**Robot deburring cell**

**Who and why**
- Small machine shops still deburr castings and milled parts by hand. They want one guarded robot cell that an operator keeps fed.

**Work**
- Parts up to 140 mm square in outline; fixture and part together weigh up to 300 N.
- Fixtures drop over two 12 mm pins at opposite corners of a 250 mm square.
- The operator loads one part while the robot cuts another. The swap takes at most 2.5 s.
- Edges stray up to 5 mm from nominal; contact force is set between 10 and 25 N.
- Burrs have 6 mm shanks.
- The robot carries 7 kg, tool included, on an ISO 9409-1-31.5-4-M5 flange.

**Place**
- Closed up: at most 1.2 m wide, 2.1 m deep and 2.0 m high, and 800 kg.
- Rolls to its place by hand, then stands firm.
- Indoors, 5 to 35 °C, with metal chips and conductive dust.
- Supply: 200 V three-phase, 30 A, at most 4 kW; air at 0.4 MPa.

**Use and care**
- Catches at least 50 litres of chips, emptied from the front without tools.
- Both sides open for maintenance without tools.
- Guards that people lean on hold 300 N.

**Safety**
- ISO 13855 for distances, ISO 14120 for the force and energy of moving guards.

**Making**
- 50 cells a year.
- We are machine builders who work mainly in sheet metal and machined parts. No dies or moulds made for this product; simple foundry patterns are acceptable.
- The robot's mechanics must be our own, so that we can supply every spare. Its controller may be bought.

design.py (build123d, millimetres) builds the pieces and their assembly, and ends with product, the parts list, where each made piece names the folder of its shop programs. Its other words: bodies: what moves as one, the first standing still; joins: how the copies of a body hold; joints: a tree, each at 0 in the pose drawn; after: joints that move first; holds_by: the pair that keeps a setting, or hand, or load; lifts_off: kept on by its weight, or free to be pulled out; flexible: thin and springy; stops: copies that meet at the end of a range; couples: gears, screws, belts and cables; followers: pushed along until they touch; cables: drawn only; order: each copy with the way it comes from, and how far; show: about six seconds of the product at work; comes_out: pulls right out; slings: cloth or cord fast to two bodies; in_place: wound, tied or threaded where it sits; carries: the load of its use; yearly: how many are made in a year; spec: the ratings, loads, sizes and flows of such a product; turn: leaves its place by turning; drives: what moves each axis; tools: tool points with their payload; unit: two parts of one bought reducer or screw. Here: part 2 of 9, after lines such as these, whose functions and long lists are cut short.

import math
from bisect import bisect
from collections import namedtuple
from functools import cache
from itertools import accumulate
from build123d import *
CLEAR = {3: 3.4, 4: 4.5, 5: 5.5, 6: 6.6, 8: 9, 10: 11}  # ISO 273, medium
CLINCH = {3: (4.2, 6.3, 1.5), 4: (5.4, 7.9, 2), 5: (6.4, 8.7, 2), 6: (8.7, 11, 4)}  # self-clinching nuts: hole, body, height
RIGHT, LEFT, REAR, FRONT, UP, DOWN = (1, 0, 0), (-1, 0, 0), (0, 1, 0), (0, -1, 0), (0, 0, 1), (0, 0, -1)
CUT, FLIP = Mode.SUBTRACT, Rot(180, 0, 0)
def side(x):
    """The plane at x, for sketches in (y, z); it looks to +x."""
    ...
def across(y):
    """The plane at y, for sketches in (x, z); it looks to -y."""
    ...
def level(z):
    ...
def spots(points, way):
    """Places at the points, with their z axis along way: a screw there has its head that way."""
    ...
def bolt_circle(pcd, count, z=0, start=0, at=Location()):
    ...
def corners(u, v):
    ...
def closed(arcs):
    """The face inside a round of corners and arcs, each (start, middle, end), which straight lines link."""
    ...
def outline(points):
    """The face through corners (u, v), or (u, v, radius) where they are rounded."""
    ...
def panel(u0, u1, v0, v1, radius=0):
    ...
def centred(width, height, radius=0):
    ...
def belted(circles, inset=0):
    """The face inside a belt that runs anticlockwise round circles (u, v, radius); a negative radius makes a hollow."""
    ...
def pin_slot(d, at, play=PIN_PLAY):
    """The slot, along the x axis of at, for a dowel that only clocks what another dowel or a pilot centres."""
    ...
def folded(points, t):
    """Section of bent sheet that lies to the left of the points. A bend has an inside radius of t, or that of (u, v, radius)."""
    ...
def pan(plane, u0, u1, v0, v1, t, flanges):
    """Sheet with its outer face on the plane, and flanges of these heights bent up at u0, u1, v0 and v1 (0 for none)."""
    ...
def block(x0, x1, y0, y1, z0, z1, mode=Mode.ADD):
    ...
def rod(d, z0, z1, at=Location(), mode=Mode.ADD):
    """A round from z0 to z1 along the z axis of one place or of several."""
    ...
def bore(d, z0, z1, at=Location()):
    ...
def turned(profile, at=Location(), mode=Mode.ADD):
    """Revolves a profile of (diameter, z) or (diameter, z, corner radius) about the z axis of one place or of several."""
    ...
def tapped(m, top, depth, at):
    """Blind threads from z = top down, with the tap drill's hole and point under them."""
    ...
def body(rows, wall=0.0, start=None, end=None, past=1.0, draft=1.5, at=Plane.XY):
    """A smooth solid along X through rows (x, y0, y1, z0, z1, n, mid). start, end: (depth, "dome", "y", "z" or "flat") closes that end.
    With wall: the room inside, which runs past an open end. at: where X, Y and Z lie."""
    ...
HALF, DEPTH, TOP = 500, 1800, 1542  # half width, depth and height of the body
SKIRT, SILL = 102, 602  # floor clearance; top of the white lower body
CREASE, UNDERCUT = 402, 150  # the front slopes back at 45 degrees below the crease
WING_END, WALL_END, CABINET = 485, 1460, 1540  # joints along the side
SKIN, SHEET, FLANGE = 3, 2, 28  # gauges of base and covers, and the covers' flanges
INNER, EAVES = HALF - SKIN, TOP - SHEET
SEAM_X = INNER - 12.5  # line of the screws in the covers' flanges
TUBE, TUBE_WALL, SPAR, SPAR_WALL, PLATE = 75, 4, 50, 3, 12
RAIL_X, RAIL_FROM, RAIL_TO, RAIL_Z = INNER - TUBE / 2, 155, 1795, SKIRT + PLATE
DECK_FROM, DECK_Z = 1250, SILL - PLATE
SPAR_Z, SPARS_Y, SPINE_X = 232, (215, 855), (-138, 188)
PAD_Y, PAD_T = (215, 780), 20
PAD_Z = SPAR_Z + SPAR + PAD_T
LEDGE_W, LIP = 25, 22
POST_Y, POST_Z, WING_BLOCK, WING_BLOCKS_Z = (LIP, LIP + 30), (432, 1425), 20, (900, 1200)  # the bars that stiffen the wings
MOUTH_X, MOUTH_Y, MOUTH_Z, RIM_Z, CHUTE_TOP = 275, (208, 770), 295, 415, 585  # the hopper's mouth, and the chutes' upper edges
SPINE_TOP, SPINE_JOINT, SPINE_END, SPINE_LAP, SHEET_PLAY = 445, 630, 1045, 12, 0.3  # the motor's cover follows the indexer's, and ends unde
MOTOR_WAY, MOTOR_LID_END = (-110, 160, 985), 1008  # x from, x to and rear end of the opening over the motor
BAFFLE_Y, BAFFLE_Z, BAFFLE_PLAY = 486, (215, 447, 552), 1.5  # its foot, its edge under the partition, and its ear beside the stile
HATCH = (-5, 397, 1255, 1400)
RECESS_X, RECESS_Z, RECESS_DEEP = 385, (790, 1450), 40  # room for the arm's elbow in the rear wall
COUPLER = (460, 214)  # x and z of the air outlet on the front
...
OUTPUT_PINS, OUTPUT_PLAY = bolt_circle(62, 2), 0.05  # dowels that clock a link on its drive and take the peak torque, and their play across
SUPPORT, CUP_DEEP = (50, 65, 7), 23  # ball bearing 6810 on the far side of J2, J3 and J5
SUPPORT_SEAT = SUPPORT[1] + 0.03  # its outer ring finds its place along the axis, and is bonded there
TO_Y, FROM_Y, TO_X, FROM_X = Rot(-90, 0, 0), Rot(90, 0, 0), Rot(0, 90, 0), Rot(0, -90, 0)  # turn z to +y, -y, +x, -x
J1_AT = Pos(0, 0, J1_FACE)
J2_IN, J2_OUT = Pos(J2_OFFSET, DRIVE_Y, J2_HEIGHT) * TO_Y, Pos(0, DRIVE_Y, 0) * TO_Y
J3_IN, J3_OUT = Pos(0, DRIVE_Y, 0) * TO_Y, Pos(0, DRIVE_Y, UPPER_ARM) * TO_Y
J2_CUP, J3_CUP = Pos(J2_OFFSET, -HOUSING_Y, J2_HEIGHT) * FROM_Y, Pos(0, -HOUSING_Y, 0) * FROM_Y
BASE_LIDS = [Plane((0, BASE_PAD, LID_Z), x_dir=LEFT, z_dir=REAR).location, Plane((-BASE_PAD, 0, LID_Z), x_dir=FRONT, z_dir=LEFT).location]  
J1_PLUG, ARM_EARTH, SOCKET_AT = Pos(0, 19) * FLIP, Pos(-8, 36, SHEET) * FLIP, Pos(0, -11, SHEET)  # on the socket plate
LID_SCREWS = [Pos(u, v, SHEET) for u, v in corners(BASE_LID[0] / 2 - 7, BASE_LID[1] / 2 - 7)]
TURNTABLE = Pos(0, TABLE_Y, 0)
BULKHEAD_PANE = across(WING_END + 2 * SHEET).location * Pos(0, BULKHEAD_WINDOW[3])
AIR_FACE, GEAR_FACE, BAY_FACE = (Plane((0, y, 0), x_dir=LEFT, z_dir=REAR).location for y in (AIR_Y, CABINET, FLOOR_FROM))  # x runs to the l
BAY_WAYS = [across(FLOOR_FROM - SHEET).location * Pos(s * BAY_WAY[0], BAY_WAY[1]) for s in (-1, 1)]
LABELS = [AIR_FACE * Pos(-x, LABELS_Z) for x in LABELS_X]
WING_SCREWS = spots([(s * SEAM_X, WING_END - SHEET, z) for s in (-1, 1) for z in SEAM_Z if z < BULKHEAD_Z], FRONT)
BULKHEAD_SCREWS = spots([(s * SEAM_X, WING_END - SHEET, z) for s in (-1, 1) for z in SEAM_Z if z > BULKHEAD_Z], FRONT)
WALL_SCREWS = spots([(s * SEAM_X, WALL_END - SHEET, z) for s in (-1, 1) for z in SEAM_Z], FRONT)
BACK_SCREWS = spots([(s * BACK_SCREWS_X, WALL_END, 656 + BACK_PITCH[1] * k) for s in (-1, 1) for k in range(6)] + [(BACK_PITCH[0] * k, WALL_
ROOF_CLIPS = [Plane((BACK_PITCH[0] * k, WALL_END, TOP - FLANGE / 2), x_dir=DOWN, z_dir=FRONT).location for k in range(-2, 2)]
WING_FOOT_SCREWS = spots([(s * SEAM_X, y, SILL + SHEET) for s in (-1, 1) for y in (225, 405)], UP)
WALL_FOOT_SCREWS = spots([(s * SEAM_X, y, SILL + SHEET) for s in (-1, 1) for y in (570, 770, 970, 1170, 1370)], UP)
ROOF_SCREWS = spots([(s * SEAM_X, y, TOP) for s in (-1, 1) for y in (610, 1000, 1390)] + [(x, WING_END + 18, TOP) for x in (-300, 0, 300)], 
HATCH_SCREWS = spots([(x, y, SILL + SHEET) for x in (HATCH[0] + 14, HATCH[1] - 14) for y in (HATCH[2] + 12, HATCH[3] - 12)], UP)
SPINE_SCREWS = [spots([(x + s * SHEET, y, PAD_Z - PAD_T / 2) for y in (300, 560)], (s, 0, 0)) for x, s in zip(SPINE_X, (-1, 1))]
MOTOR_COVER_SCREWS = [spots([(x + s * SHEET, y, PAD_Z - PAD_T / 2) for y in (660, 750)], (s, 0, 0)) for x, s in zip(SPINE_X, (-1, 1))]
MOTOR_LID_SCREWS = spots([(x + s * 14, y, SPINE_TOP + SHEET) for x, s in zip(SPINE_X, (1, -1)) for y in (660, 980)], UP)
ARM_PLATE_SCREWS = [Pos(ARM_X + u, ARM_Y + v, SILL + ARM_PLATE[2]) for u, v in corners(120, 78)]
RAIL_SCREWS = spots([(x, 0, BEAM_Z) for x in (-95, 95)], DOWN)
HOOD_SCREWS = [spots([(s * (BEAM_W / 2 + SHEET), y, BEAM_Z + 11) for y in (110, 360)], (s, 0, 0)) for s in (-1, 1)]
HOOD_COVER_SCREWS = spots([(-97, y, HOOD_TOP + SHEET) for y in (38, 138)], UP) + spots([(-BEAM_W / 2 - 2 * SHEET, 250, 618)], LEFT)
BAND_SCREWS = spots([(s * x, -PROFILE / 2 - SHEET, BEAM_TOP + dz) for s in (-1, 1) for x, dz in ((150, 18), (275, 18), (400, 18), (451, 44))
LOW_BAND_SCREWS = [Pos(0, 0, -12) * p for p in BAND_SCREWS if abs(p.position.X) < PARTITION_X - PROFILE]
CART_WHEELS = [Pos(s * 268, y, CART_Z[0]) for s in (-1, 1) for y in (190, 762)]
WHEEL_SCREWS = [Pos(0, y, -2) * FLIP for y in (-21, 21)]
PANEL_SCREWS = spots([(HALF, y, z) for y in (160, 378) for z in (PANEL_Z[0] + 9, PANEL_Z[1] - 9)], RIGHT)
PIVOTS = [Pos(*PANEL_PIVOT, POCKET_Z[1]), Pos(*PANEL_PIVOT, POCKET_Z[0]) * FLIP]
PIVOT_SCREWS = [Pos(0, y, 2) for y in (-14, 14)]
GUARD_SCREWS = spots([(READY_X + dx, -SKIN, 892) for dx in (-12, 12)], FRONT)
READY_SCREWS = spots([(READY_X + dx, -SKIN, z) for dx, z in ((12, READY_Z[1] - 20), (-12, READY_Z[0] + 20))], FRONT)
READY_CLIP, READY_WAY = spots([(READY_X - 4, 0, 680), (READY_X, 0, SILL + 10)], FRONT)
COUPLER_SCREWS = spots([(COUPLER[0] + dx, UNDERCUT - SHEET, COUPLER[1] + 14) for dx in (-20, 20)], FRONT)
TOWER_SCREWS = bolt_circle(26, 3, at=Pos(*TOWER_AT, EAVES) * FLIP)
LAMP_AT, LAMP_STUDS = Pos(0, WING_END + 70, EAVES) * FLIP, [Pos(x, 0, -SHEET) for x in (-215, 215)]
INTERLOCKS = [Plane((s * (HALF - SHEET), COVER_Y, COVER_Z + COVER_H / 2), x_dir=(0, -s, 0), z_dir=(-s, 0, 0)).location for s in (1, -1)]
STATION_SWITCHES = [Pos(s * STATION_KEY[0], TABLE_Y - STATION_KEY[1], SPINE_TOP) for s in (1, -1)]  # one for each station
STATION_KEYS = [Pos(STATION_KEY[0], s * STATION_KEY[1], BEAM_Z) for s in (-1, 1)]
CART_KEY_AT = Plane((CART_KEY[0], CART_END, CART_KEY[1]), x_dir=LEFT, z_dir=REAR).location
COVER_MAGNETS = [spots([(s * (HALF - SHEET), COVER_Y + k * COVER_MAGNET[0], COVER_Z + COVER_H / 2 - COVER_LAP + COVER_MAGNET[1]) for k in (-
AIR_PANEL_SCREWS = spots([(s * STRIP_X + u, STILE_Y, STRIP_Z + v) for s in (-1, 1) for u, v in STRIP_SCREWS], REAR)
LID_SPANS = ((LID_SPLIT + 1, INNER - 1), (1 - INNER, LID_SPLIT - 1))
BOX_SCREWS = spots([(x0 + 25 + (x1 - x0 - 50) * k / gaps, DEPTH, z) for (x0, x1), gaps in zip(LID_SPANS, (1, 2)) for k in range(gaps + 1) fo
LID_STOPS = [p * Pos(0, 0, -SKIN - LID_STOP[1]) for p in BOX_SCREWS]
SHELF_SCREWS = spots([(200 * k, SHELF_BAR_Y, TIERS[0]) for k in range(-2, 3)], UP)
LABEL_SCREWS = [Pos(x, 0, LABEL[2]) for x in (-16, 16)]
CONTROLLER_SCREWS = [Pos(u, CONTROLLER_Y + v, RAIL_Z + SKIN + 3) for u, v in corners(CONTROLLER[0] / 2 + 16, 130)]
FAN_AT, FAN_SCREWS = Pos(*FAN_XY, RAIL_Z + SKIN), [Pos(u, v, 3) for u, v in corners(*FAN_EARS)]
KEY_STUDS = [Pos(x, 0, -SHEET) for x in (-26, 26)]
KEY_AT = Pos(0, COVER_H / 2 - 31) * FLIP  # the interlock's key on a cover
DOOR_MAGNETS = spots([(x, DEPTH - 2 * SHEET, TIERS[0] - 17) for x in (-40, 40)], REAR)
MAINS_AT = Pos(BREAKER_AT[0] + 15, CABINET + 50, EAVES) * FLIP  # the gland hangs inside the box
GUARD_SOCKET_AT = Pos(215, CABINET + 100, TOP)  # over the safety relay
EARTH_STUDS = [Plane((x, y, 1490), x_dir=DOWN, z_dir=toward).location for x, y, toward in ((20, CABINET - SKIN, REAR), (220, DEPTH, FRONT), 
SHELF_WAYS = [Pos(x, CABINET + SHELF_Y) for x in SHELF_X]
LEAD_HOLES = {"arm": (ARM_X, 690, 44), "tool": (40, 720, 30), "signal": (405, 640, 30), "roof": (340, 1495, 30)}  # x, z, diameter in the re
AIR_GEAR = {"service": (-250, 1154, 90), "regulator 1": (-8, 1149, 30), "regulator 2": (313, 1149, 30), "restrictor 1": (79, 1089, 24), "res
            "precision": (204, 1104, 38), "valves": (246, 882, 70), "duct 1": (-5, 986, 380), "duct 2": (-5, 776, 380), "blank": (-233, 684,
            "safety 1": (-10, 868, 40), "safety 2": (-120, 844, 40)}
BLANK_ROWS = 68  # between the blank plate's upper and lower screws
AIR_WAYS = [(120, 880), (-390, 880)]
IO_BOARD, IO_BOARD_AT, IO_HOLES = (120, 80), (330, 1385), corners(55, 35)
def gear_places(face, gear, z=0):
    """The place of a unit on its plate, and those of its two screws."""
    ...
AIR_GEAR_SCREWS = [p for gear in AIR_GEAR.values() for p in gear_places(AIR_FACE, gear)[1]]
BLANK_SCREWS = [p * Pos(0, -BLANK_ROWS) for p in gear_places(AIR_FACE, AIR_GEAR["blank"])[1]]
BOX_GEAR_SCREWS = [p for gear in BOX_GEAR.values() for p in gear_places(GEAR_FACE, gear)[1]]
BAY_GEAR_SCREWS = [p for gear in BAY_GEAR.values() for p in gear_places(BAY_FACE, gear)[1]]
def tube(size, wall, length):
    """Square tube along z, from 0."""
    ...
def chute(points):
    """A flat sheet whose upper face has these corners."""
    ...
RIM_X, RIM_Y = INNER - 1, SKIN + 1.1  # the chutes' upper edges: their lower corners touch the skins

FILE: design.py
CHUTE_END, CHUTE_WAY = DECK_FROM - 1.1, (400, 540)  # x and z of the cable ways


def on_rear_chute(z):
    return MOUTH_Y[1] + (z - MOUTH_Z) * (CHUTE_END - MOUTH_Y[1]) / (CHUTE_TOP - MOUTH_Z)


CHUTE_WAYS = [Plane((s * CHUTE_WAY[0], on_rear_chute(CHUTE_WAY[1]), CHUTE_WAY[1]), x_dir=RIGHT, z_dir=(0, MOUTH_Z - CHUTE_TOP, CHUTE_END - MOUTH_Y[1])).location for s in (-1, 1)]


def make_front_chute():
    with BuildPart() as part:
        extrude(chute([(-MOUTH_X, MOUTH_Y[0], MOUTH_Z), (MOUTH_X, MOUTH_Y[0], MOUTH_Z), (RIM_X, RIM_Y, RIM_Z), (-RIM_X, RIM_Y, RIM_Z)]), SHEET)
    return part.part


def make_right_chute():
    with BuildPart() as part:
        extrude(chute([(MOUTH_X, MOUTH_Y[0], MOUTH_Z), (MOUTH_X, MOUTH_Y[1], MOUTH_Z), (RIM_X, on_rear_chute(RIM_Z), RIM_Z), (RIM_X, RIM_Y, RIM_Z)]), SHEET)
    return part.part


def make_left_chute():
    with BuildPart() as part:
        add(make_right_chute().mirror(Plane.YZ))
    return part.part


def make_rear_chute():
    """Laps over the motor's cover; the seam between them is closed with sealant."""
    left, right, notch = SPINE_X[0] - SHEET - 0.5, SPINE_X[1] + SHEET + 0.5, SPINE_TOP + SHEET + SHEET_PLAY
    edge = [(-MOUTH_X, MOUTH_Z), (left, MOUTH_Z), (left, notch), (right, notch), (right, MOUTH_Z), (MOUTH_X, MOUTH_Z), (RIM_X, RIM_Z), (INNER, RIM_Z + 3), (INNER, CHUTE_TOP),
            (-INNER, CHUTE_TOP), (-INNER, RIM_Z + 3), (-RIM_X, RIM_Z)]
    with BuildPart() as part:
        extrude(chute([(x, on_rear_chute(z), z) for x, z in edge]), SHEET)
        bore(30, -SHEET, 0, CHUTE_WAYS)
    return part.part


def baffle(s, spine):
    """Closes the hopper under the shut partition, from the spine cover to one side, and leaves a slot of 15."""
    (foot, edge, ear), near, far = BAFFLE_Z, abs(spine) + SHEET + BAFFLE_PLAY, INNER - LEDGE_W
    shape = [(near, foot), (MOUTH_X, foot), (MOUTH_X, MOUTH_Z), (RIM_X, RIM_Z), (INNER, RIM_Z + 3), (INNER, ear), (far, ear, 4), (far, edge, 4), (near, edge, 4)]
    with BuildPart() as part:
        extrude(across(BAFFLE_Y) * outline([(s * x, *rest) for x, *rest in shape]), SKIN)
    return part.part


def make_right_baffle():
    return baffle(1, SPINE_X[1])


def make_left_baffle():
    return baffle(-1, SPINE_X[0])


def spine_section():
    """The section of both covers, whose sides lie on the indexer's pad."""
    left, right, low = SPINE_X[0] - SHEET, SPINE_X[1] + SHEET, PAD_Z - PAD_T + 1
    return folded([(right, low), (right, SPINE_TOP), (left, SPINE_TOP), (left, low)], SHEET)


def make_spine_cover():
    """Shields the indexer from chips."""
    with BuildPart() as part:
        extrude(across(SPINE_JOINT) * spine_section(), SPINE_JOINT - LIP - 2)
        extrude(side(0) * outline([(0, RIM_Z + 4), (0, 0), (MOUTH_Y[0] + 3, 0), (MOUTH_Y[0] + 3, MOUTH_Z)]), HALF, both=True, mode=CUT)  # follows the front chute
        bore(INDEX_OUT + 4, SPINE_TOP - SHEET, SPINE_TOP, TURNTABLE)
        bore(CLEAR[5], -SHEET, 0, SPINE_SCREWS[0] + SPINE_SCREWS[1])
        bore(13, -SHEET, 0, STATION_SWITCHES)
        bore(CLEAR[4], -SHEET, 0, [p * Pos(0, y) for p in STATION_SWITCHES for y in (-16, 16)])
    return part.part


def make_motor_cover():
    """Stays in place; the motor comes out through its open top."""
    with BuildPart() as part:
        extrude(across(SPINE_END) * spine_section(), SPINE_END - SPINE_JOINT - 0.5)
        extrude(level(SPINE_TOP) * panel(*MOTOR_WAY[:2], TABLE_Y, MOTOR_WAY[2], 8), -SHEET, mode=CUT)
        bore(CLEAR[5], -SHEET, 0, MOTOR_COVER_SCREWS[0] + MOTOR_COVER_SCREWS[1])
        bore(CLINCH[4][0], -2 * SHEET, 0, MOTOR_LID_SCREWS)
    return part.part


def make_motor_lid():
    """With the table turned half way it slides out sideways, 15 under the partition, and bares the motor, its plug and the coupling's key hole."""
    with BuildPart() as part:
        extrude(level(SPINE_TOP) * panel(SPINE_X[0] + SHEET, SPINE_X[1] - SHEET, SPINE_JOINT - SPINE_LAP, MOTOR_LID_END, 4), SHEET)
        bore(CLEAR[4], -SHEET, 0, MOTOR_LID_SCREWS)
    return part.part


def make_cart_guide():
    """Hangs under the cross spars, and leads the cart in from either side; the left one is the same, turned over."""
    mouth, edge = UNDERCUT + SKIN, CART_X + CART_PLAY
    with BuildPart() as part:
        extrude(folded([(edge, SPARS_Y[1]), (edge, mouth + GUIDE_FLARE), (CART_WAY, mouth)], SKIN), GUIDE_H / 2, both=True)
    return part.part


def make_switch_plate():
    """Hangs under the rear cross spar, and carries the cart's safety switch."""
    with BuildPart() as part:
        extrude(panel(-40, 40, -20, SPAR_Z - CART_KEY[1], 2), -SHEET)
        bore(4, 0, SHEET, KEY_STUDS)
    return part.part


def make_hatch():
    with BuildPart() as part:
        extrude(level(SILL) * panel(*HATCH, 10), SHEET)
        bore(CLEAR[5], -SHEET, 0, HATCH_SCREWS)
    return part.part


def make_arm_plate():
    with BuildPart() as part:
        extrude(centred(*ARM_PLATE[:2], 4), ARM_PLATE[2])
        bore(10, 0, ARM_PLATE[2], [Pos(*p) for p in corners(FOOT_BOLTS, FOOT_BOLTS)])
        bore(CLEAR[10], 0, ARM_PLATE[2], [Pos(p.position.X - ARM_X, p.position.Y - ARM_Y) for p in ARM_PLATE_SCREWS])
        bore(8, 0, ARM_PLATE[2], PLATE_PINS + [Rot(0, 0, 90) * p for p in FOOT_PINS])
    return part.part


# ---------------------------------------------------------------- rear cabinet


def lead_holes(y, *names):
    for x, z, d in (LEAD_HOLES[name] for name in names):
        bore(d, -5, 5, spots([(x, y, z)], FRONT))


def make_rear_wall():
    with BuildPart() as part:
        extrude(across(WALL_END + SHEET) * panel(1 - INNER, INNER - 1, SILL, EAVES - 1), SHEET)
        extrude(across(WALL_END + SHEET) * panel(SHEET - RECESS_X, RECESS_X - SHEET, RECESS_Z[0] + SHEET, RECESS_Z[1] - SHEET, 4), SHEET, mode=CUT)
        bore(CLEAR[5], -2 * SHEET, 0, WALL_SCREWS + BACK_SCREWS)
        lead_holes(WALL_END, *LEAD_HOLES)
    return part.part


def make_wall_strip():
    """The rear wall and a side wall are screwed to it. In its own plane; the left one is the same, turned over."""
    with BuildPart() as part:
        extrude(panel(INNER - STRIP_W, INNER, SILL, EAVES), STRIP_T / 2, both=True)
        bore(5, -STRIP_T, STRIP_T, [Pos(p.position.X, p.position.Z) for p in WALL_SCREWS + BACK_SCREWS])
    return part.part


def make_top_strip():
    """Takes the rear wall's upper screws."""
    face, (x, z, d) = across(WALL_END + SHEET), LEAD_HOLES["roof"]
    with BuildPart() as part:
        extrude(face * panel(STRIP_W - INNER, INNER - STRIP_W, EAVES - STRIP_W, EAVES), -STRIP_T)
        extrude(face * Pos(x, z) * centred(d + 10, d + 10, 6), -STRIP_T, mode=CUT)
        bore(5, -SHEET - STRIP_T, 0, BACK_SCREWS)
    return part.part


def make_recess():
    with BuildPart() as part:
        add(pan(across(WALL_END + SHEET + RECESS_DEEP), -RECESS_X, RECESS_X, *RECESS_Z, SHEET, [RECESS_DEEP] * 4))
    return part.part


def make_cabinet_wall():
    """Closes the cabinet toward the cell and carries the switchgear."""
    with BuildPart() as part:
        extrude(across(CABINET) * panel(-INNER, INNER, SILL, EAVES), SKIN)
        bore(CLINCH[4][0], -SKIN, 0, BOX_GEAR_SCREWS)
        bore(5, 0, SKIN, EARTH_STUDS[0])
        bore(3, -SKIN, 0, [GEAR_FACE * Pos(*IO_BOARD_AT) * Pos(*p) for p in IO_HOLES])
        lead_holes(CABINET, "tool", "signal", "roof")
        extrude(across(CABINET) * Pos(*LEAD_HOLES["arm"][:2]) * centred(*HAND_HOLE), SKIN, mode=CUT)
    return part.part


def make_cabinet_top():
    with BuildPart() as part:
        extrude(side(0) * folded([(BOX_FACE, TOP - FLANGE), (BOX_FACE, TOP), (WALL_END, TOP)], SHEET), INNER, both=True)
        bore(LID_STOP[0], 0, SHEET, LID_STOPS)
        bore(25.4, -SHEET, 0, MAINS_AT)
        bore(20.4, -SHEET, 0, GUARD_SOCKET_AT)
    return part.part


def shelf(points):
    with BuildPart() as part:
        extrude(side(0) * folded(points, SHEET), INNER, both=True)
        bore(WAY_D, SKIRT, TOP, SHELF_WAYS)
    return part.part


def make_lower_shelf():
    with BuildPart() as part:
        add(shelf([(DEPTH - SHEET, TIERS[0] - FLANGE), (DEPTH - SHEET, TIERS[0]), (CABINET, TIERS[0])]))
        bore(12.2, 0, SHEET, DOOR_MAGNETS)
        bore(CLEAR[5], -SHEET, 0, SHELF_SCREWS)
    return part.part


def make_shelf_bar():
    """Stiffens the lower shelf from below, and takes its row of screws."""
    with BuildPart() as part:
        extrude(level(TIERS[0] - SHEET) * Pos(0, SHELF_BAR_Y) * centred(*SHELF_BAR[:2]), -SHELF_BAR[2])
        bore(5, -SHEET - SHELF_BAR[2], 0, SHELF_SCREWS)
    return part.part


def make_upper_shelf():
    with BuildPart() as part:
        add(shelf([(CABINET, TIERS[1] - SHEET), (BOX_FACE, TIERS[1] - SHEET), (BOX_FACE, TIERS[1] + FLANGE)]))
        bore(LID_STOP[0], 0, SHEET, LID_STOPS)
    return part.part


def make_lid_strip():
    """Stands between the box's flanges at each side and behind the lids' joint, so that each gasket has a land all round."""
    with BuildPart() as part:
        extrude(across(BOX_FACE) * panel(-LID_STRIP / 2, LID_STRIP / 2, TIERS[1] + FLANGE, TOP - FLANGE), SHEET)
    return part.part


def make_panel_strip():
    """The air panel is screwed to one of these on each side."""
    with BuildPart() as part:
        extrude(centred(STRIP_W, TIERS[1] - SHEET - TIERS[0]), STRIP_T)
        bore(5, 0, STRIP_T, [Pos(*p) for p in STRIP_SCREWS])
    return part.part


def make_air_panel():
    """Comes out with its gear, and opens the cable space behind it."""
    end, edge = INNER - 1, INNER - STILE
    with BuildPart() as part:
        extrude(level(TIERS[0]) * folded([(end, STILE_Y), (edge, STILE_Y), (edge, AIR_Y), (-edge, AIR_Y), (-edge, STILE_Y), (-end, STILE_Y)], SHEET), TIERS[1] - SHEET - TIERS[0] - 1)
        bore(CLINCH[4][0], -SHEET, 0, AIR_GEAR_SCREWS + BLANK_SCREWS)
        bore(CLINCH[3][0], -10, 0, [label * p for label in LABELS for p in LABEL_SCREWS])
        bore(CLEAR[5], -SHEET, 0, AIR_PANEL_SCREWS)
        bore(40, -SHEET, 0, [AIR_FACE * Pos(*p) for p in AIR_WAYS] + [gear_places(AIR_FACE, AIR_GEAR["blank"])[0] * Pos(0, -BLANK_ROWS / 2)])  # cable and hose ways
    return part.part


def make_blank_plate():
    half = AIR_GEAR["blank"][2]
    with BuildPart() as part:
        extrude(Pos(0, -BLANK_ROWS / 2) * centred(2 * half + 24, BLANK_ROWS + 24, 5), SHEET)
        bore(CLEAR[4], 0, SHEET, [Pos(x, y) for x in (-half, half) for y in (0, -BLANK_ROWS)])
    return part.part


def make_service_block():
    """Sets the service unit's bowls out past the duct, so that a cup fits under their cocks and they come off downward."""
    half = AIR_GEAR["service"][2]
    with BuildPart() as part:
        extrude(centred(2 * half + 14, 30), SERVICE_OFF)
        bore(CLEAR[4], 0, SERVICE_OFF, [Pos(x, 0) for x in (-half, half)])
    return part.part


def make_cabinet_floor():
    with BuildPart() as part:
        extrude(side(0) * folded([(FLOOR_FROM, RAIL_Z + FLANGE), (FLOOR_FROM, RAIL_Z), (RAIL_TO, RAIL_Z)], SKIN), INNER - TUBE, both=True)
        bore(CLINCH[6][0], -10, 0, CONTROLLER_SCREWS)
        bore(FAN_BORE, -SKIN, 0, FAN_AT)
        bore(CLINCH[4][0], -10, 0, [FAN_AT * p for p in FAN_SCREWS])
    return part.part


def make_bay_wall():
    """Fills the rear portal, shuts the controller's bay off from the chips under the hopper, and carries the spindle controller."""
    with BuildPart() as part:
        extrude(across(FLOOR_FROM) * panel(TUBE - INNER, INNER - TUBE, RAIL_Z + 2 * SKIN, DECK_Z - TUBE), SHEET)
        bore(WAY_D, -SHEET, 0, BAY_WAYS)
        bore(CLINCH[4][0], -SHEET, 0, BAY_GEAR_SCREWS)
    return part.part


def box_lid(span):
    with BuildPart() as part:
        extrude(across(DEPTH) * panel(*span, *BOX_Z, 2), SKIN)
        bore(CLEAR[5], -SKIN, 0, BOX_SCREWS)
        bore(22.4, -SKIN, 0, spots([(BREAKER_AT[0], DEPTH, BREAKER_AT[1])], REAR))  # the main switch's handle, IEC 60947-5-1
        bore(5, 0, SKIN, EARTH_STUDS[1:])
    return part.part


def make_lid_gasket(span):
    """Drawn at its free thickness."""
    with BuildPart() as part:
        for inset, mode in ((0, Mode.ADD), (GASKET[0], CUT)):
            x, z = (edge + inset for edge in GASKET_INSET)
            extrude(across(DEPTH - SKIN) * panel(span[0] + x, span[1] - x, BOX_Z[0] + z, BOX_Z[1] - z), GASKET[1], mode=mode)
    return part.part


def make_breaker_lid():
    return box_lid(LID_SPANS[0])


def make_control_lid():
    return box_lid(LID_SPANS[1])


DOOR_HANDLE, DOOR_VENT = (92, 475), (243, 475)  # x and z


def make_door():
    """A door of the controller's tier, in its own plane; the left one is the same, turned over."""
    with BuildPart() as part:
        extrude(level(-SHEET / 2) * panel(1.5, INNER - 1.5, *DOOR_Z, 2), SHEET)
        extrude(Pos(*DOOR_HANDLE) * centred(*HANDLE_CUT[::-1], 3), SHEET, both=True, mode=CUT)
        extrude(Pos(*DOOR_VENT) * centred(88, 88, 3), SHEET, both=True, mode=CUT)
    return part.part


# ---------------------------------------------------------------- orange enclosure


def wing():
    """The sheet of the left wing."""
    with BuildPart() as part:
        add(pan(side(-HALF), 0, WING_END, SILL, TOP, SHEET, (0, FLANGE, FLANGE, 0)))
        fillet(part.edges().filter_by(Axis.X).group_by(Axis.Y)[0].sort_by(Axis.Z)[-1], WING_R)
        block(-HALF, 0, 0, POST_Y[1] + 2, SILL, SILL + 2 * SHEET, CUT)  # room for the rim and the post
        block(-HALF, SHEET - HALF, 0, POST_Y[1], SILL, SILL + 2 * SHEET)
        block(-HALF, 0, WING_END - 2 * SHEET, WING_END, TOP - 2 * SHEET, TOP, CUT)
        bore(CLEAR[5], -SHEET, 0, WING_SCREWS + BULKHEAD_SCREWS + WING_FOOT_SCREWS)
    return part.part


def make_left_wing():
    return wing()


def make_right_wing():
    with BuildPart() as part:
        add(wing().mirror(Plane.YZ))
        extrude(side(HALF - SHEET) * panel(POCKET_Y[0] + 6, POCKET_Y[1] - 6, POCKET_Z[0] + 6, POCKET_Z[1] - 6, 2), SHEET, mode=CUT)
    return part.part


def make_right_rim():
    """The strip round a wing's front and top."""
    edge = HALF - RIM_W
    with BuildPart() as part:
        extrude(side(edge) * folded([(WING_END - SHEET, TOP), (0, TOP, WING_R - SHEET), (0, SILL)], SHEET), RIM_W - SHEET)
        extrude(level(EAVES) * outline([(edge, RIM_TAPER[0]), (HALF - FLANGE, RIM_TAPER[1]), (HALF - FLANGE, WING_END), (edge, WING_END)]), SHEET, mode=CUT)
    return part.part


def make_left_rim():
    with BuildPart() as part:
        add(make_right_rim().mirror(Plane.YZ))
        bore(CLINCH[4][0], -10, 5, GUARD_SCREWS + READY_SCREWS + [READY_CLIP])
        bore(12, -SHEET, 0, READY_WAY)  # the ready switch's lead
    return part.part


def make_wing_block():
    """Stands on the wing's sheet, and is screwed to the post."""
    with BuildPart() as part:
        extrude(centred(WING_BLOCK, WING_BLOCK), FLANGE - SHEET)
        bore(CLEAR[6], -WING_BLOCK, WING_BLOCK, Pos(0, 0, HALF - SHEET - SEAM_X) * TO_Y)
    return part.part


def make_pocket():
    with BuildPart() as part:
        add(pan(side(POCKET_X), *POCKET_Y, *POCKET_Z, SHEET, [HALF - SHEET - POCKET_X] * 4))
        bore(14, -SHEET, 0, PIVOTS)
        bore(CLINCH[4][0], -SHEET - 2, -2, [pivot * p for pivot in PIVOTS for p in PIVOT_SCREWS])
        bore(16, -SHEET, 0, POCKET_WAY)
    return part.part


def make_panel_box():
    back = HALF - PANEL_DEEP
    with BuildPart() as part:
        add(pan(side(back), *PANEL_Y, *PANEL_Z, SHEET, [PANEL_DEEP - SHEET] * 4))
        bore(12.4, PANEL_Z[0], PANEL_Z[1], Pos(*PANEL_PIVOT))
        bore(16, 0, SHEET, spots([(back, *PANEL_WAY)], RIGHT))
    return part.part


def make_panel_post():
    with BuildPart() as part:
        extrude(centred(14, 14), -16)
        bore(4, -16, 0)
    return part.part


def make_panel_stop():
    with BuildPart() as part:
        extrude(centred(14, 14), HALF - PANEL_DEEP - POCKET_X - SHEET)
    return part.part

def make_panel_face():
    with BuildPart() as part:
        add(pan(side(HALF - SHEET), *PANEL_Y, *PANEL_Z, SHEET, (0, SHEET + PANEL_GRIP, 0, 0)))  # its free edge is bent out as a grip
        extrude(side(HALF - SHEET) * Pos(*SCREEN_AT) * centred(SCREEN[0] - 12, SCREEN[1] - 12, 2), SHEET, mode=CUT)
        bore(22.4, -SHEET, 0, spots([(HALF, *STOP_AT)], RIGHT))  # IEC 60947-5-1, 22 mm
        bore(CLEAR[4], -SHEET, 0, PANEL_SCREWS)
    return part.part


def make_left_wall():
    with BuildPart() as part:
        add(pan(side(-HALF), WING_END, WALL_END, SILL, EAVES, SHEET, [FLANGE] * 4))
        extrude(side(-HALF) * Pos(COVER_Y, COVER_Z) * centred(COVER_W - 2 * COVER_LAP, COVER_H - 2 * COVER_LAP, 4), SHEET, mode=CUT)
        bore(CLEAR[5], -2 * SHEET, 0, WALL_SCREWS + WALL_FOOT_SCREWS + BULKHEAD_SCREWS)
        bore(CLINCH[5][0], -2 * SHEET, 0, ROOF_SCREWS + WING_SCREWS)
        bore(4, 0, SHEET, [INTERLOCKS[1] * p for p in KEY_STUDS])
        bore(12.2, 0, SHEET, COVER_MAGNETS[1])
    return part.part


def make_right_wall():
    with BuildPart() as part:
        add(make_left_wall().mirror(Plane.YZ))
    return part.part


def window(size, inset):
    """A window's outline, so far inside the outer edge of its glazing strip."""
    return centred(size[0] - 2 * inset, size[1] - 2 * inset, size[2] - inset)


def make_bulkhead():
    face, ear, edge = WING_END + SHEET, HALF - 5, HALF - FLANGE - 2
    with BuildPart() as part:
        extrude(side(0) * folded([(face + FLANGE, EAVES), (face, EAVES), (face, BULKHEAD_Z), (face + FLANGE, BULKHEAD_Z)], SHEET), edge, both=True)
        extrude(across(face + SHEET) * panel(-ear, ear, BULKHEAD_Z + 8, EAVES - 8, 2), SHEET)
        extrude(BULKHEAD_PANE * window(BULKHEAD_WINDOW, STRIP_LAP), SHEET, mode=CUT)
        bore(CLINCH[5][0], -10, 0, BULKHEAD_SCREWS + ROOF_SCREWS[-3:])
    return part.part


def make_roof():
    """Its rear edge is bent down between the walls' flanges, for stiffness."""
    edge = HALF - FLANGE - 2
    with BuildPart() as part:
        extrude(level(EAVES) * panel(-HALF, HALF, WING_END, WALL_END, 1), SHEET)
        block(-edge - 3, edge + 3, WALL_END - 2 * SHEET, WALL_END, EAVES, TOP, CUT)
        extrude(side(0) * folded([(WALL_END, TOP - FLANGE), (WALL_END, TOP), (WALL_END - FLANGE, TOP)], SHEET), edge, both=True)
        bore(CLEAR[5], -SHEET, 0, ROOF_SCREWS)
        bore(CLEAR[4], -SHEET, 0, TOWER_SCREWS)
        bore(16, EAVES, TOP, Pos(*TOWER_AT))
        bore(4, 0, SHEET, [LAMP_AT * p for p in LAMP_STUDS] + ROOF_CLIPS)
    return part.part


COVER_HANDLES = [Pos(s * COVER_HANDLE[0], COVER_HANDLE[1], SHEET) * Rot(0, 0, 90) for s in (-1, 1)]
LATCHES = [Pos(s * LATCH_AT[0], LATCH_AT[1], SHEET) * Rot(0, 0, 90 - 90 * s) for s in (-1, 1)]


def make_cover():
    """A maintenance cover, about its middle, with z outward from the wall."""
    with BuildPart() as part:
        extrude(centred(COVER_W, COVER_H, 3), SHEET)
        extrude(window(COVER_WINDOW, STRIP_LAP), SHEET, mode=CUT)
        extrude([p * centred(*HANDLE_CUT, 3) for p in COVER_HANDLES], -SHEET, mode=CUT)
        bore(LATCH_HOLE, -SHEET, 0, LATCHES)
        bore(4, 0, SHEET, [KEY_AT * p for p in KEY_STUDS])
    return part.part


def make_cleat():
    """Hooks the cover over the wall's opening at 45 degrees, so that its weight draws it shut."""
    knee = COVER_LAP - COVER_H / 2 + SHEET
    with BuildPart() as part:
        extrude(side(0) * folded([(knee - 14, -14), (knee, 0), (knee + 26, 0)][::-1], SHEET), COVER_W / 2 - COVER_LAP - 5, both=True)
    return part.part


def make_cover_stop():
    """Stands in an upper corner of the wall's opening, so that a latched cover can't be shifted against its switch."""
    with BuildPart() as part:
        extrude(centred(COVER_STOP, COVER_STOP, 4), SKIN)
    return part.part


def pane(size):
    with BuildPart() as part:
        extrude(level(SHEET / 2) * window(size, STRIP_LAP + STRIP_WEB), PANE / 2, both=True)
    return part.part


def make_glazing_strip(size):
    with BuildPart() as part:
        extrude(level(SHEET / 2) * window(size, 0), PANE / 2 + 2, both=True)
        extrude(level(SHEET / 2) * window(size, STRIP_LAP + STRIP_WEB + STRIP_GRIP), PANE, both=True, mode=CUT)
        fillet(part.edges().group_by(Axis.Z)[0] + part.edges().group_by(Axis.Z)[-1], 1.5)
        extrude(level(SHEET / 2) * window(size, STRIP_LAP + STRIP_WEB), PANE / 2 - 0.25, both=True, mode=CUT)  # both grooves are narrower than what they grip
        extrude(level(SHEET / 2) * (window(size, -1) - window(size, STRIP_LAP)), SHEET / 2 - 0.4, both=True, mode=CUT)
    return part.part


def make_cover_pane():
    return pane(COVER_WINDOW)


def make_bulkhead_pane():
    return pane(BULKHEAD_WINDOW)


def make_switch_guard():
    with BuildPart() as part:
        extrude(side(READY_X) * folded([(0, GUARD_Z[0]), (0, GUARD_Z[1]), (-52, GUARD_Z[1])], SKIN), 26, both=True)
        fillet(part.edges().filter_by(Axis.Z).group_by(Axis.Y)[0], 8)
        bore(CLEAR[4], -SKIN, 0, GUARD_SCREWS + READY_SCREWS)
    return part.part


def make_coupler_plate():
    with BuildPart() as part:
        extrude(across(UNDERCUT) * Pos(COUPLER[0], COUPLER[1] + 2) * centred(56, 40, 4), SHEET)
        bore(14.5, -SHEET, 0, spots([(COUPLER[0], UNDERCUT - SHEET, COUPLER[1])], FRONT))
        bore(CLEAR[4], -SHEET, 0, COUPLER_SCREWS)
    return part.part


# ---------------------------------------------------------------- chip cart

CART_HANDLES = [across(UNDERCUT - SHEET).location * Pos(s * CART_HANDLE[0], CART_HANDLE[1]) for s in (-1, 1)]


def make_cart_tray():
    high = CART_Z[1] - CART_Z[0]
    with BuildPart() as part:
        add(pan(level(CART_Z[0]), -CART_X, CART_X, UNDERCUT, CART_END, SHEET, (high, high, 0, high)))
        bore(CLINCH[4][0], -10, 0, [wheel * p for wheel in CART_WHEELS for p in WHEEL_SCREWS])
        bore(4, 0, SHEET, [CART_KEY_AT * p for p in KEY_STUDS])
    return part.part


def make_cart_front():
    with BuildPart() as part:
        extrude(across(UNDERCUT) * panel(-CART_FACE[0], CART_FACE[0], CART_Z[0], CART_FACE[1], 10), SHEET)
        extrude([p * centred(*HANDLE_CUT, 3) for p in CART_HANDLES], -SHEET, mode=CUT)
    return part.part


# ---------------------------------------------------------------- turntable, about its axis


def make_beam():
    with BuildPart() as part:
        extrude(level(BEAM_Z) * centred(BEAM_W, BEAM_L, 6), BEAM_T)
        bore(56, BEAM_Z, BEAM_TOP)  # the fixtures' air comes up on both sides of the partition
        bore(12, 0, BEAM_T, STATION_KEYS)
        bore(10, BEAM_Z, BEAM_TOP, TURRET_PINS)
        bore(CLEAR[8], BEAM_Z, BEAM_TOP, bolt_circle(INDEX_PCD, 6, start=30))
        bore(CLEAR[8], -BEAM_T, 0, RAIL_SCREWS)
        tapped(5, -SHEET, 10, [Rot(0, 0, a) * p for a in (0, 180) for row in HOOD_SCREWS for p in row])
    return part.part


def make_table_post():
    return tube(TUBE, TUBE_WALL, SEAT_Z - BEAM_TOP)


def make_table_seat():
    with BuildPart() as part:
        extrude(centred(*SEAT, 6), SEAT_T)
        bore(8, 0, SEAT_T, [Pos(*p) for p in TABLE_SCREWS])
        bore(20, 0, SEAT_T)
        bore(6, 0, SEAT_T, TABLE_DOWEL)
    return part.part


def make_spigot():
    """Centres a table, which a dowel clocks; the fixture goes on the table's two pins."""
    top = TABLE_T - 0.5
    with BuildPart() as part:
        turned([(0, -12), (18.5, -12), (20.07, -11), (20.07, 0), (SPIGOT - 0.04, 0), (SPIGOT - 0.04, top - 1), (SPIGOT - 2, top), (0, top)])
    return part.part


def make_table():
    near, far = TABLE / 2 - TABLE_CORNER, TABLE / 2
    shape = [(-near, -far), (near, -far), (far, -near), (far, near), (near, far), (-near, far), (-far, near), (-far, -near)]
    with BuildPart() as part:
        extrude(outline([(*p, 15) for p in shape]), TABLE_T)
        bore(SPIGOT, 0, TABLE_T)
        bore(6, 0, 8.5, TABLE_DOWEL)
        bore(CLEAR[8], 0, TABLE_T, [Pos(*p) for p in TABLE_SCREWS])
        bore(14, TABLE_T - 8.5, TABLE_T, [Pos(*p) for p in TABLE_SCREWS])
        bore(PIN_D, 0, TABLE_T, [Pos(s * TABLE_PIN, s * TABLE_PIN) for s in (-1, 1)])
        bore(8, 0, TABLE_T, [Pos(s * TABLE_PIN, -s * TABLE_PIN) for s in (-1, 1)])
    return part.part


HOOD_GLAND = spots([(-BEAM_W / 2 - SHEET, 52, 505)], LEFT)[0]


def make_hood():
    """The white box round a table's support."""
    half, high = BEAM_W / 2 + SHEET, HOOD_TOP - BEAM_Z - 2
    with BuildPart() as part:
        add(pan(Plane((0, 0, HOOD_TOP), x_dir=LEFT, z_dir=DOWN), -half, half, *HOOD_Y, SHEET, (high, high, 0, high)))
        extrude(level(HOOD_TOP) * Pos(0, STATION) * centred(SEAT[0] + 4, SEAT[1] + 4, 6), -SHEET, mode=CUT)
        bore(CLEAR[5], -SHEET, 0, HOOD_SCREWS[0] + HOOD_SCREWS[1])
        bore(20.4, -SHEET, 0, HOOD_GLAND)
        extrude(side(-half) * panel(*HOOD_WAY, 10), SHEET, mode=CUT)  # a hand reaches the fixture's hose through here
        bore(CLINCH[4][0], -2 * SHEET, 0, HOOD_COVER_SCREWS)
    return part.part


def make_hood_cover():
    """Lies over a hood's upper edge and its hand hole."""
    half, low = BEAM_W / 2 + SHEET, BEAM_TOP + 2
    with BuildPart() as part:
        extrude(across(HOOD_COVER[1]) * folded([(-half, low), (-half, HOOD_TOP, 2 * SHEET), (-HOOD_COVER[0], HOOD_TOP)], SHEET), HOOD_COVER[1] - HOOD_Y[0] - 1)
        extrude(side(-half) * panel(0, HOOD_NOTCH[0], BEAM_Z, HOOD_NOTCH[1], 6), -SHEET, mode=CUT)
        bore(CLEAR[4], -SHEET, 0, HOOD_COVER_SCREWS)
    return part.part


def make_shield():
    """Closes a hood toward the partition."""
    half, low = BEAM_W / 2 + SHEET, BEAM_TOP + 2
    edge = [(half, low), (half, SHIELD[1], 2), (SHIELD[0], SHIELD[1], 3), (SHIELD[0], HOOD_TOP + 3, 3)]
    with BuildPart() as part:
        extrude(across(HOOD_Y[0]) * outline(edge + [(-p[0], *p[1:]) for p in edge[::-1]]), SHEET)
        extrude(across(HOOD_Y[0]) * panel(-65, 65, BEAM_Z, BEAM_TOP + 12, 4), SHEET, mode=CUT)
    return part.part


def profile(length):
    """Aluminium section along z with one slot, toward +y, for the pane."""
    with BuildPart() as part:
        extrude(centred(PROFILE, PROFILE, 2), length)
        extrude(panel(-SLOT[0] / 2, SLOT[0] / 2, PROFILE / 2 - SLOT[1], PROFILE), length, mode=CUT)
    return part.part


RAIL_HALF, CORNER_PINS = PARTITION_X - PROFILE, (-9.5, 9.5)  # two dowels keep each lower corner square
RAIL_ENDS = [FLIP, Pos(0, 0, 2 * RAIL_HALF)]
STILE_PINS, CORNER_DEEP = [Pos(x, PROFILE / 2, PROFILE / 2) * TO_Y for x in CORNER_PINS], 11.5  # a hole and a slot


def pin_holes(at):
    turned([(0, 0), (6, 0), (6, -CORNER_DEEP), (0, -CORNER_DEEP - 1.8)], [at * Pos(x, 0) for x in CORNER_PINS], CUT)


def make_top_rail():
    with BuildPart() as part:
        add(profile(2 * RAIL_HALF))
        tapped(8, 0, 18, RAIL_ENDS)
    return part.part


def make_bottom_rail():
    with BuildPart() as part:
        add(make_top_rail())
        for end in RAIL_ENDS:
            pin_holes(end)
        tapped(8, 0, 14, spots([(0, -PROFILE / 2, RAIL_HALF + p.position.X) for p in RAIL_SCREWS], FRONT))
        for s in (-1, 1):  # for the bands on both faces
            tapped(4, 0, 10, spots([(s * PROFILE / 2, p.position.Z - BEAM_TOP - PROFILE / 2, RAIL_HALF + p.position.X) for p in BAND_SCREWS + LOW_BAND_SCREWS if abs(p.position.X) < RAIL_HALF], (s, 0, 0)))
    return part.part


def make_stile():
    length, low = PARTITION_TOP - BEAM_TOP, BAND_SCREWS[-1].position.Z - BEAM_TOP
    with BuildPart() as part:
        add(profile(length))
        for z in (PROFILE / 2, length - PROFILE / 2):  # sunk screws clear the walls' flanges as the table turns
            turned([(0, 0), (18, 0), (CLEAR[8], -4.5), (CLEAR[8], -PROFILE), (0, -PROFILE)], Pos(0, -PROFILE / 2, z) * FROM_Y, CUT)
        bore(6, -CORNER_DEEP, 0, STILE_PINS[0])
        extrude(pin_slot(6, STILE_PINS[1]), -CORNER_DEEP, mode=CUT)
        tapped(4, 0, 10, spots([(-PROFILE / 2, 0, low)], LEFT) + spots([(PROFILE / 2, 0, low)], RIGHT))
    return part.part


def make_partition_pane():
    into = SLOT[1] - PANE_PLAY
    with BuildPart() as part:
        extrude(level(-PANE / 2) * centred(2 * (RAIL_HALF + into), PARTITION_TOP - BEAM_TOP - 2 * (PROFILE - SLOT[1]) - PANE_PLAY, 2), PANE)
    return part.part


def make_band():
    """Stainless wear plate on the partition's foot; the left one is the same, turned over. Both faces carry a pair, so that in either station one hangs 15 over the baffles."""
    with BuildPart() as part:
        extrude(across(SHEET / 2) * panel(BAND_X, PARTITION_X, *BAND_Z, 2), SHEET)
        bore(CLEAR[4], -PROFILE, 0, BAND_SCREWS + LOW_BAND_SCREWS)
    return part.part


# ---------------------------------------------------------------- arm links, each in its own frame


def flange_screws(gear, z=0, at=Location()):
    return bolt_circle(gear.pcd, gear.n, z, 180 / gear.n, at)


def output_screws(gear, z=0, at=Location()):
    return bolt_circle(gear.out_pcd, gear.out_n, z, 180 / gear.out_n, at)


def drive_seat(at, wall):
    """Bore and threads for a large drive, in a wall under its flanges."""
    face = -SIZE_25.back - LARGE.flange
    turned([(0, face), (LARGE.can + 1, face), (LARGE.can, face - 0.5), (LARGE.can, face - wall - 2), (0, face - wall - 2)], at, CUT)
    bore(SIZE_25.m, face - wall - 1, face, flange_screws(SIZE_25, at=at))


def cup_seat(at):
    turned([(0, 0), (LARGE.can + 1, 0), (LARGE.can, -0.5), (LARGE.can, -HOUSING_WALL - 2), (0, -HOUSING_WALL - 2)], at, CUT)
    bore(3, -HOUSING_WALL - 1, 0, bolt_circle(SIZE_25.pcd, 6, at=at))


def output_slots(at):
    return [pin_slot(6, at * p, OUTPUT_PLAY) for p in OUTPUT_PINS]


def output_seat(at):
    """Pilot, seal seat, screw holes and dowel slots with which a link sits on a large drive."""
    gear = SIZE_25
    turned([(0, 0), (gear.out, 0), (gear.out, -2), (SEAL_D, -2), (SEAL_D, -7), (SKIRT_D, -7), (SKIRT_D, -25), (0, -25)], at, CUT)
    bore(ACCESS_D, LINK_WALL, LINK_WALL + 3, at)
    bore(LINER, 0, LINK_WALL, at)
    bore(CLEAR[gear.out_m], 0, LINK_WALL, output_screws(gear, at=at))
    extrude(output_slots(at), LINK_WALL + 2, mode=CUT)


@cache
def base_skin():
    with BuildPart() as part:
        loft([level(z) * centred(size, size, radius) for z, size, radius in BASE_BODY])
        extrude(centred(BASE_FOOT, BASE_FOOT, 14), FOOT_T, taper=DRAFT)
        for turn in (0, 90):  # pads for the battery lid and the socket plate
            extrude(Rot(0, 0, turn) * level(FOOT_T - 1) * panel(-48, 48, 40, BASE_PAD + 6, 3), LID_Z + 63 - FOOT_T, taper=DRAFT)
    return part.part


@cache
def base_room():
    with BuildPart() as part:
        loft([level(z) * centred(size, size, radius) for z, size, radius in ((-6, 148, 46), (95, 138, 48), (J1_FACE - 37, 134, 56))])
        fillet(part.edges().group_by(Axis.Z)[-1], 3)
    return part.part


def make_arm_base():
    seat = -SIZE_25.back - LARGE.flange
    with BuildPart() as part:
        add(base_skin())
        add(base_room(), mode=CUT)
        bore(SKIRT_D - 2, seat, 0, J1_AT)
        drive_seat(J1_AT, 12)
        bore(CLEAR[10], 0, FOOT_T, [Pos(*p) for p in corners(FOOT_BOLTS, FOOT_BOLTS)])
        bore(20, FOOT_T - 1, FOOT_T, [Pos(*p) for p in corners(FOOT_BOLTS, FOOT_BOLTS)])
        bore(8, 0, FOOT_PIN_DEEP, FOOT_PINS[0])
        extrude(pin_slot(8, FOOT_PINS[1]), FOOT_PIN_DEEP, mode=CUT)
        bore(STOP_PIN, -14, 0, STOP_PLACE)
        for lid in BASE_LIDS:
            extrude(lid * panel(-55, 55, FOOT_T + 2 - LID_Z, 70), 10, mode=CUT)
            extrude(lid * centred(*BASE_WINDOW, 9), -18, mode=CUT)
            tapped(4, -SHEET, 7.2, [lid * p for p in LID_SCREWS])
    return part.part


def make_battery_lid():
    with BuildPart() as part:
        extrude(centred(*BASE_LID, 5), SHEET)
        bore(CLEAR[4], -SHEET, 0, LID_SCREWS)
        bore(CLEAR[3], 0, SHEET, [Pos(0, v) for v in (-30, 30)])
    return part.part


def make_socket_plate():
    with BuildPart() as part:
        extrude(centred(*BASE_LID, 5), SHEET)
        bore(CLEAR[4], -SHEET, 0, LID_SCREWS)
        bore(30.4, -SHEET, 0, SOCKET_AT)
        bore(5, 0, SHEET, ARM_EARTH)
    return part.part


def housing(circles, inset, half, radius):
    """A drafted body about y = 0 with a side outline and rounded edges."""
    with BuildPart() as part:
        extrude(across(0) * belted(circles, inset), half, both=True, taper=DRAFT)
        fillet(part.edges().group_by(Axis.Y)[0] + part.edges().group_by(Axis.Y)[-1], radius)
    return part.part


UPRIGHT = Plane((0, 0, 0), x_dir=UP, z_dir=REAR)  # rows that run up a link, parted at y = 0
ALONG = Plane((0, 0, 0), x_dir=RIGHT, z_dir=REAR)


@cache
def shoulder_skin():
    with BuildPart() as part:
        add(body(BOWL, end=(24, "dome"), at=UPRIGHT))
        add(housing(SHOULDER, 0, HOUSING_Y, 5))
    return part.part


@cache
def shoulder_room():
    floor = J1_FACE + LINK_WALL + 1
    with BuildPart() as part:
        add(body(BOWL, WALL + 1, end=(24, "dome"), at=UPRIGHT))
        add(housing(SHOULDER, WALL, HOUSING_Y - HOUSING_WALL, 2))
        block(-120, 120, -120, 120, 0, floor, CUT)
    return part.part


def stop_groove():
    """The way of J1's stop pin, in the shoulder's underside."""
    first, last = STOP_ANGLE - RANGES[0][1] - OVERTRAVEL, STOP_ANGLE - RANGES[0][0] + OVERTRAVEL
    half, middle = STOP_PIN / 2 + 0.5, (first + last) / 2

    def spot(r, angle, ahead=0):
        return Vector(r, ahead).rotate(Axis.Z, angle)

    def arc(r, a, b):
        return spot(r, a), spot(r, (a + b) / 2), spot(r, b)

    outer, inner = STOP_R + half, STOP_R - half
    return closed([arc(outer, first, middle), arc(outer, middle, last), (spot(outer, last), spot(STOP_R, last, half), spot(inner, last)),
                   arc(inner, last, middle), arc(inner, middle, first), (spot(inner, first), spot(STOP_R, first, -half), spot(outer, first))])


def make_shoulder():
    with BuildPart() as part:
        add(shoulder_skin())
        add(shoulder_room(), mode=CUT)
        output_seat(J1_AT)
        extrude(level(BASE_TOP) * stop_groove(), STOP_DEEP, mode=CUT)
        bore(ACCESS_D, J2_HEIGHT - 10, J2_HEIGHT + 70)  # a driver reaches J1's screws through here
        drive_seat(J2_IN, HOUSING_WALL)
        cup_seat(J2_CUP)
    return part.part


def push_in_cap(circles, at, d, start):
    """A cap that is flush with a housing's skin, sealed into a hole along the z axis of at."""
    with BuildPart() as part:
        rod(d - 0.3, start, start + 90, at)
        add(housing(circles, 0, HOUSING_Y, 5), mode=Mode.INTERSECT)
        add(housing(circles, WALL, HOUSING_Y - HOUSING_WALL, 2), mode=CUT)
    return part.part


def make_shoulder_cap():
    return push_in_cap(SHOULDER, Location(), ACCESS_D, J2_HEIGHT - 10)


def crown_screws(y, way=1):
    return spots([(u, way * y, v) for u, v in CROWN_SCREWS], (0, way, 0))


@cache
def cheek():
    """A side of the upper arm, on +y: a hat over each joint, and a channel for the cables between them."""
    rim = across(CHEEK_OUT)
    with BuildPart() as part:
        extrude(rim * belted(CHEEK), CHEEK_OUT - CHEEK_IN, taper=DRAFT)
        fillet(part.edges().group_by(Axis.Y)[0], 4)
        extrude(rim * belted(CHEEK, WALL), CHEEK_OUT - CHEEK_HAT, taper=3, mode=CUT)
        extrude(across(CHEEK_HAT) * belted(CHANNEL, 0.8), CHEEK_HAT - CHEEK_IN - WALL, taper=DRAFT, mode=CUT)
        turned([(0, 0), (13, 0), (14, CHEEK_HAT - CHEEK_OUT - 1), (0, CHEEK_HAT - CHEEK_OUT - 1)], crown_screws(CHEEK_OUT)[::3])
        turned([(0, 0), (13, 0), (15, CHEEK_IN + 4 - CHEEK_OUT), (0, CHEEK_IN + 4 - CHEEK_OUT)], [p for k, p in enumerate(crown_screws(CHEEK_OUT)) if k % 3])
    return part.part


@cache
def upper_arm_skin():
    with BuildPart() as part:
        add(cheek())
        extrude(across(CHEEK_IN + 1) * belted(BRIDGE), CHEEK_IN + 1 - BRIDGE_END, taper=1)
    return part.part


@cache
def bridge_room():
    with BuildPart() as part:
        extrude(across(CHEEK_IN + WALL + 1) * belted(BRIDGE, WALL - 0.5), CHEEK_IN + WALL - 9 - BRIDGE_END, taper=1)
        rod(30, -BRIDGE_END - 12, -BRIDGE_END, Pos(BRIDGE_HOLE[0], 0, BRIDGE_HOLE[1]) * FROM_Y)
    return part.part


def on_bridge(points, y):
    return spots([(u, y, v) for u, v in points], FRONT)


def make_upper_arm():
    with BuildPart() as part:
        add(upper_arm_skin())
        add(bridge_room(), mode=CUT)
        output_seat(J2_OUT)
        output_seat(J3_OUT)
        tapped(4, 0, 11, crown_screws(CHEEK_OUT))
        bore(6, -11, 0, on_bridge(BRIDGE_SCREWS + BRIDGE_PINS, BRIDGE_END))
    return part.part


CHEEK_PAD = BRIDGE_END - 10  # seat of the screws that hold the second cheek


@cache
def support_cheek_skin():
    with BuildPart() as part:
        add(cheek().mirror(Plane.XZ))
        extrude(across(-CHEEK_IN - 1) * belted(BRIDGE, 1.5), -2, taper=3)
        turned([(0, 1.5), (14, 1.5), (15.6, -5), (0, -5)], on_bridge(BRIDGE_SCREWS + BRIDGE_PINS, CHEEK_PAD))
    return part.part


def bridge_slot():
    """The second cheek's slot for a dowel of the bridge; it points at the hole for the other."""
    first, second = (p.position for p in on_bridge(BRIDGE_PINS, BRIDGE_END))
    return pin_slot(6, Plane(second, x_dir=second - first, z_dir=FRONT).location)


def make_support_cheek():
    lip = DRIVE_Y + SUPPORT[2] + 0.5
    with BuildPart() as part:
        add(support_cheek_skin())
        for z in (0, UPPER_ARM):
            turned([(0, HOUSING_Y), (SKIRT_D, HOUSING_Y), (SKIRT_D, DRIVE_Y), (SUPPORT_SEAT, DRIVE_Y), (SUPPORT_SEAT, lip), (60, lip), (60, CHEEK_HAT + 1), (0, CHEEK_HAT + 1)], Pos(0, 0, z) * FROM_Y, CUT)
        tapped(4, 0, 11, crown_screws(CHEEK_OUT, -1))
        bore(CLEAR[6], -11, 0, on_bridge(BRIDGE_SCREWS, CHEEK_PAD))
        bore(16, 0, 2, on_bridge(BRIDGE_SCREWS, CHEEK_PAD))
        bore(6, -11, 2, on_bridge(BRIDGE_PINS[:1], CHEEK_PAD))
        extrude(bridge_slot(), BRIDGE_END - CHEEK_PAD + 2, mode=CUT)
    return part.part


CROWN_SEAT = 7  # height of the screws' seats over the cover's rim


@cache
def crown_skin():
    """The upper arm's cover, with its rim on z = 0."""
    with BuildPart() as part:
        loft([level(z) * belted(CHEEK, inset) for inset, z in CROWN])
    return part.part


@cache
def crown_room():
    with BuildPart() as part:
        loft([level(z) * belted(CHEEK, inset) for inset, z in CROWN_ROOM])
        turned([(0, -3), (15, -3), (17, 20), (0, 20)], [Pos(*p) for p in CROWN_SCREWS], CUT)
    return part.part
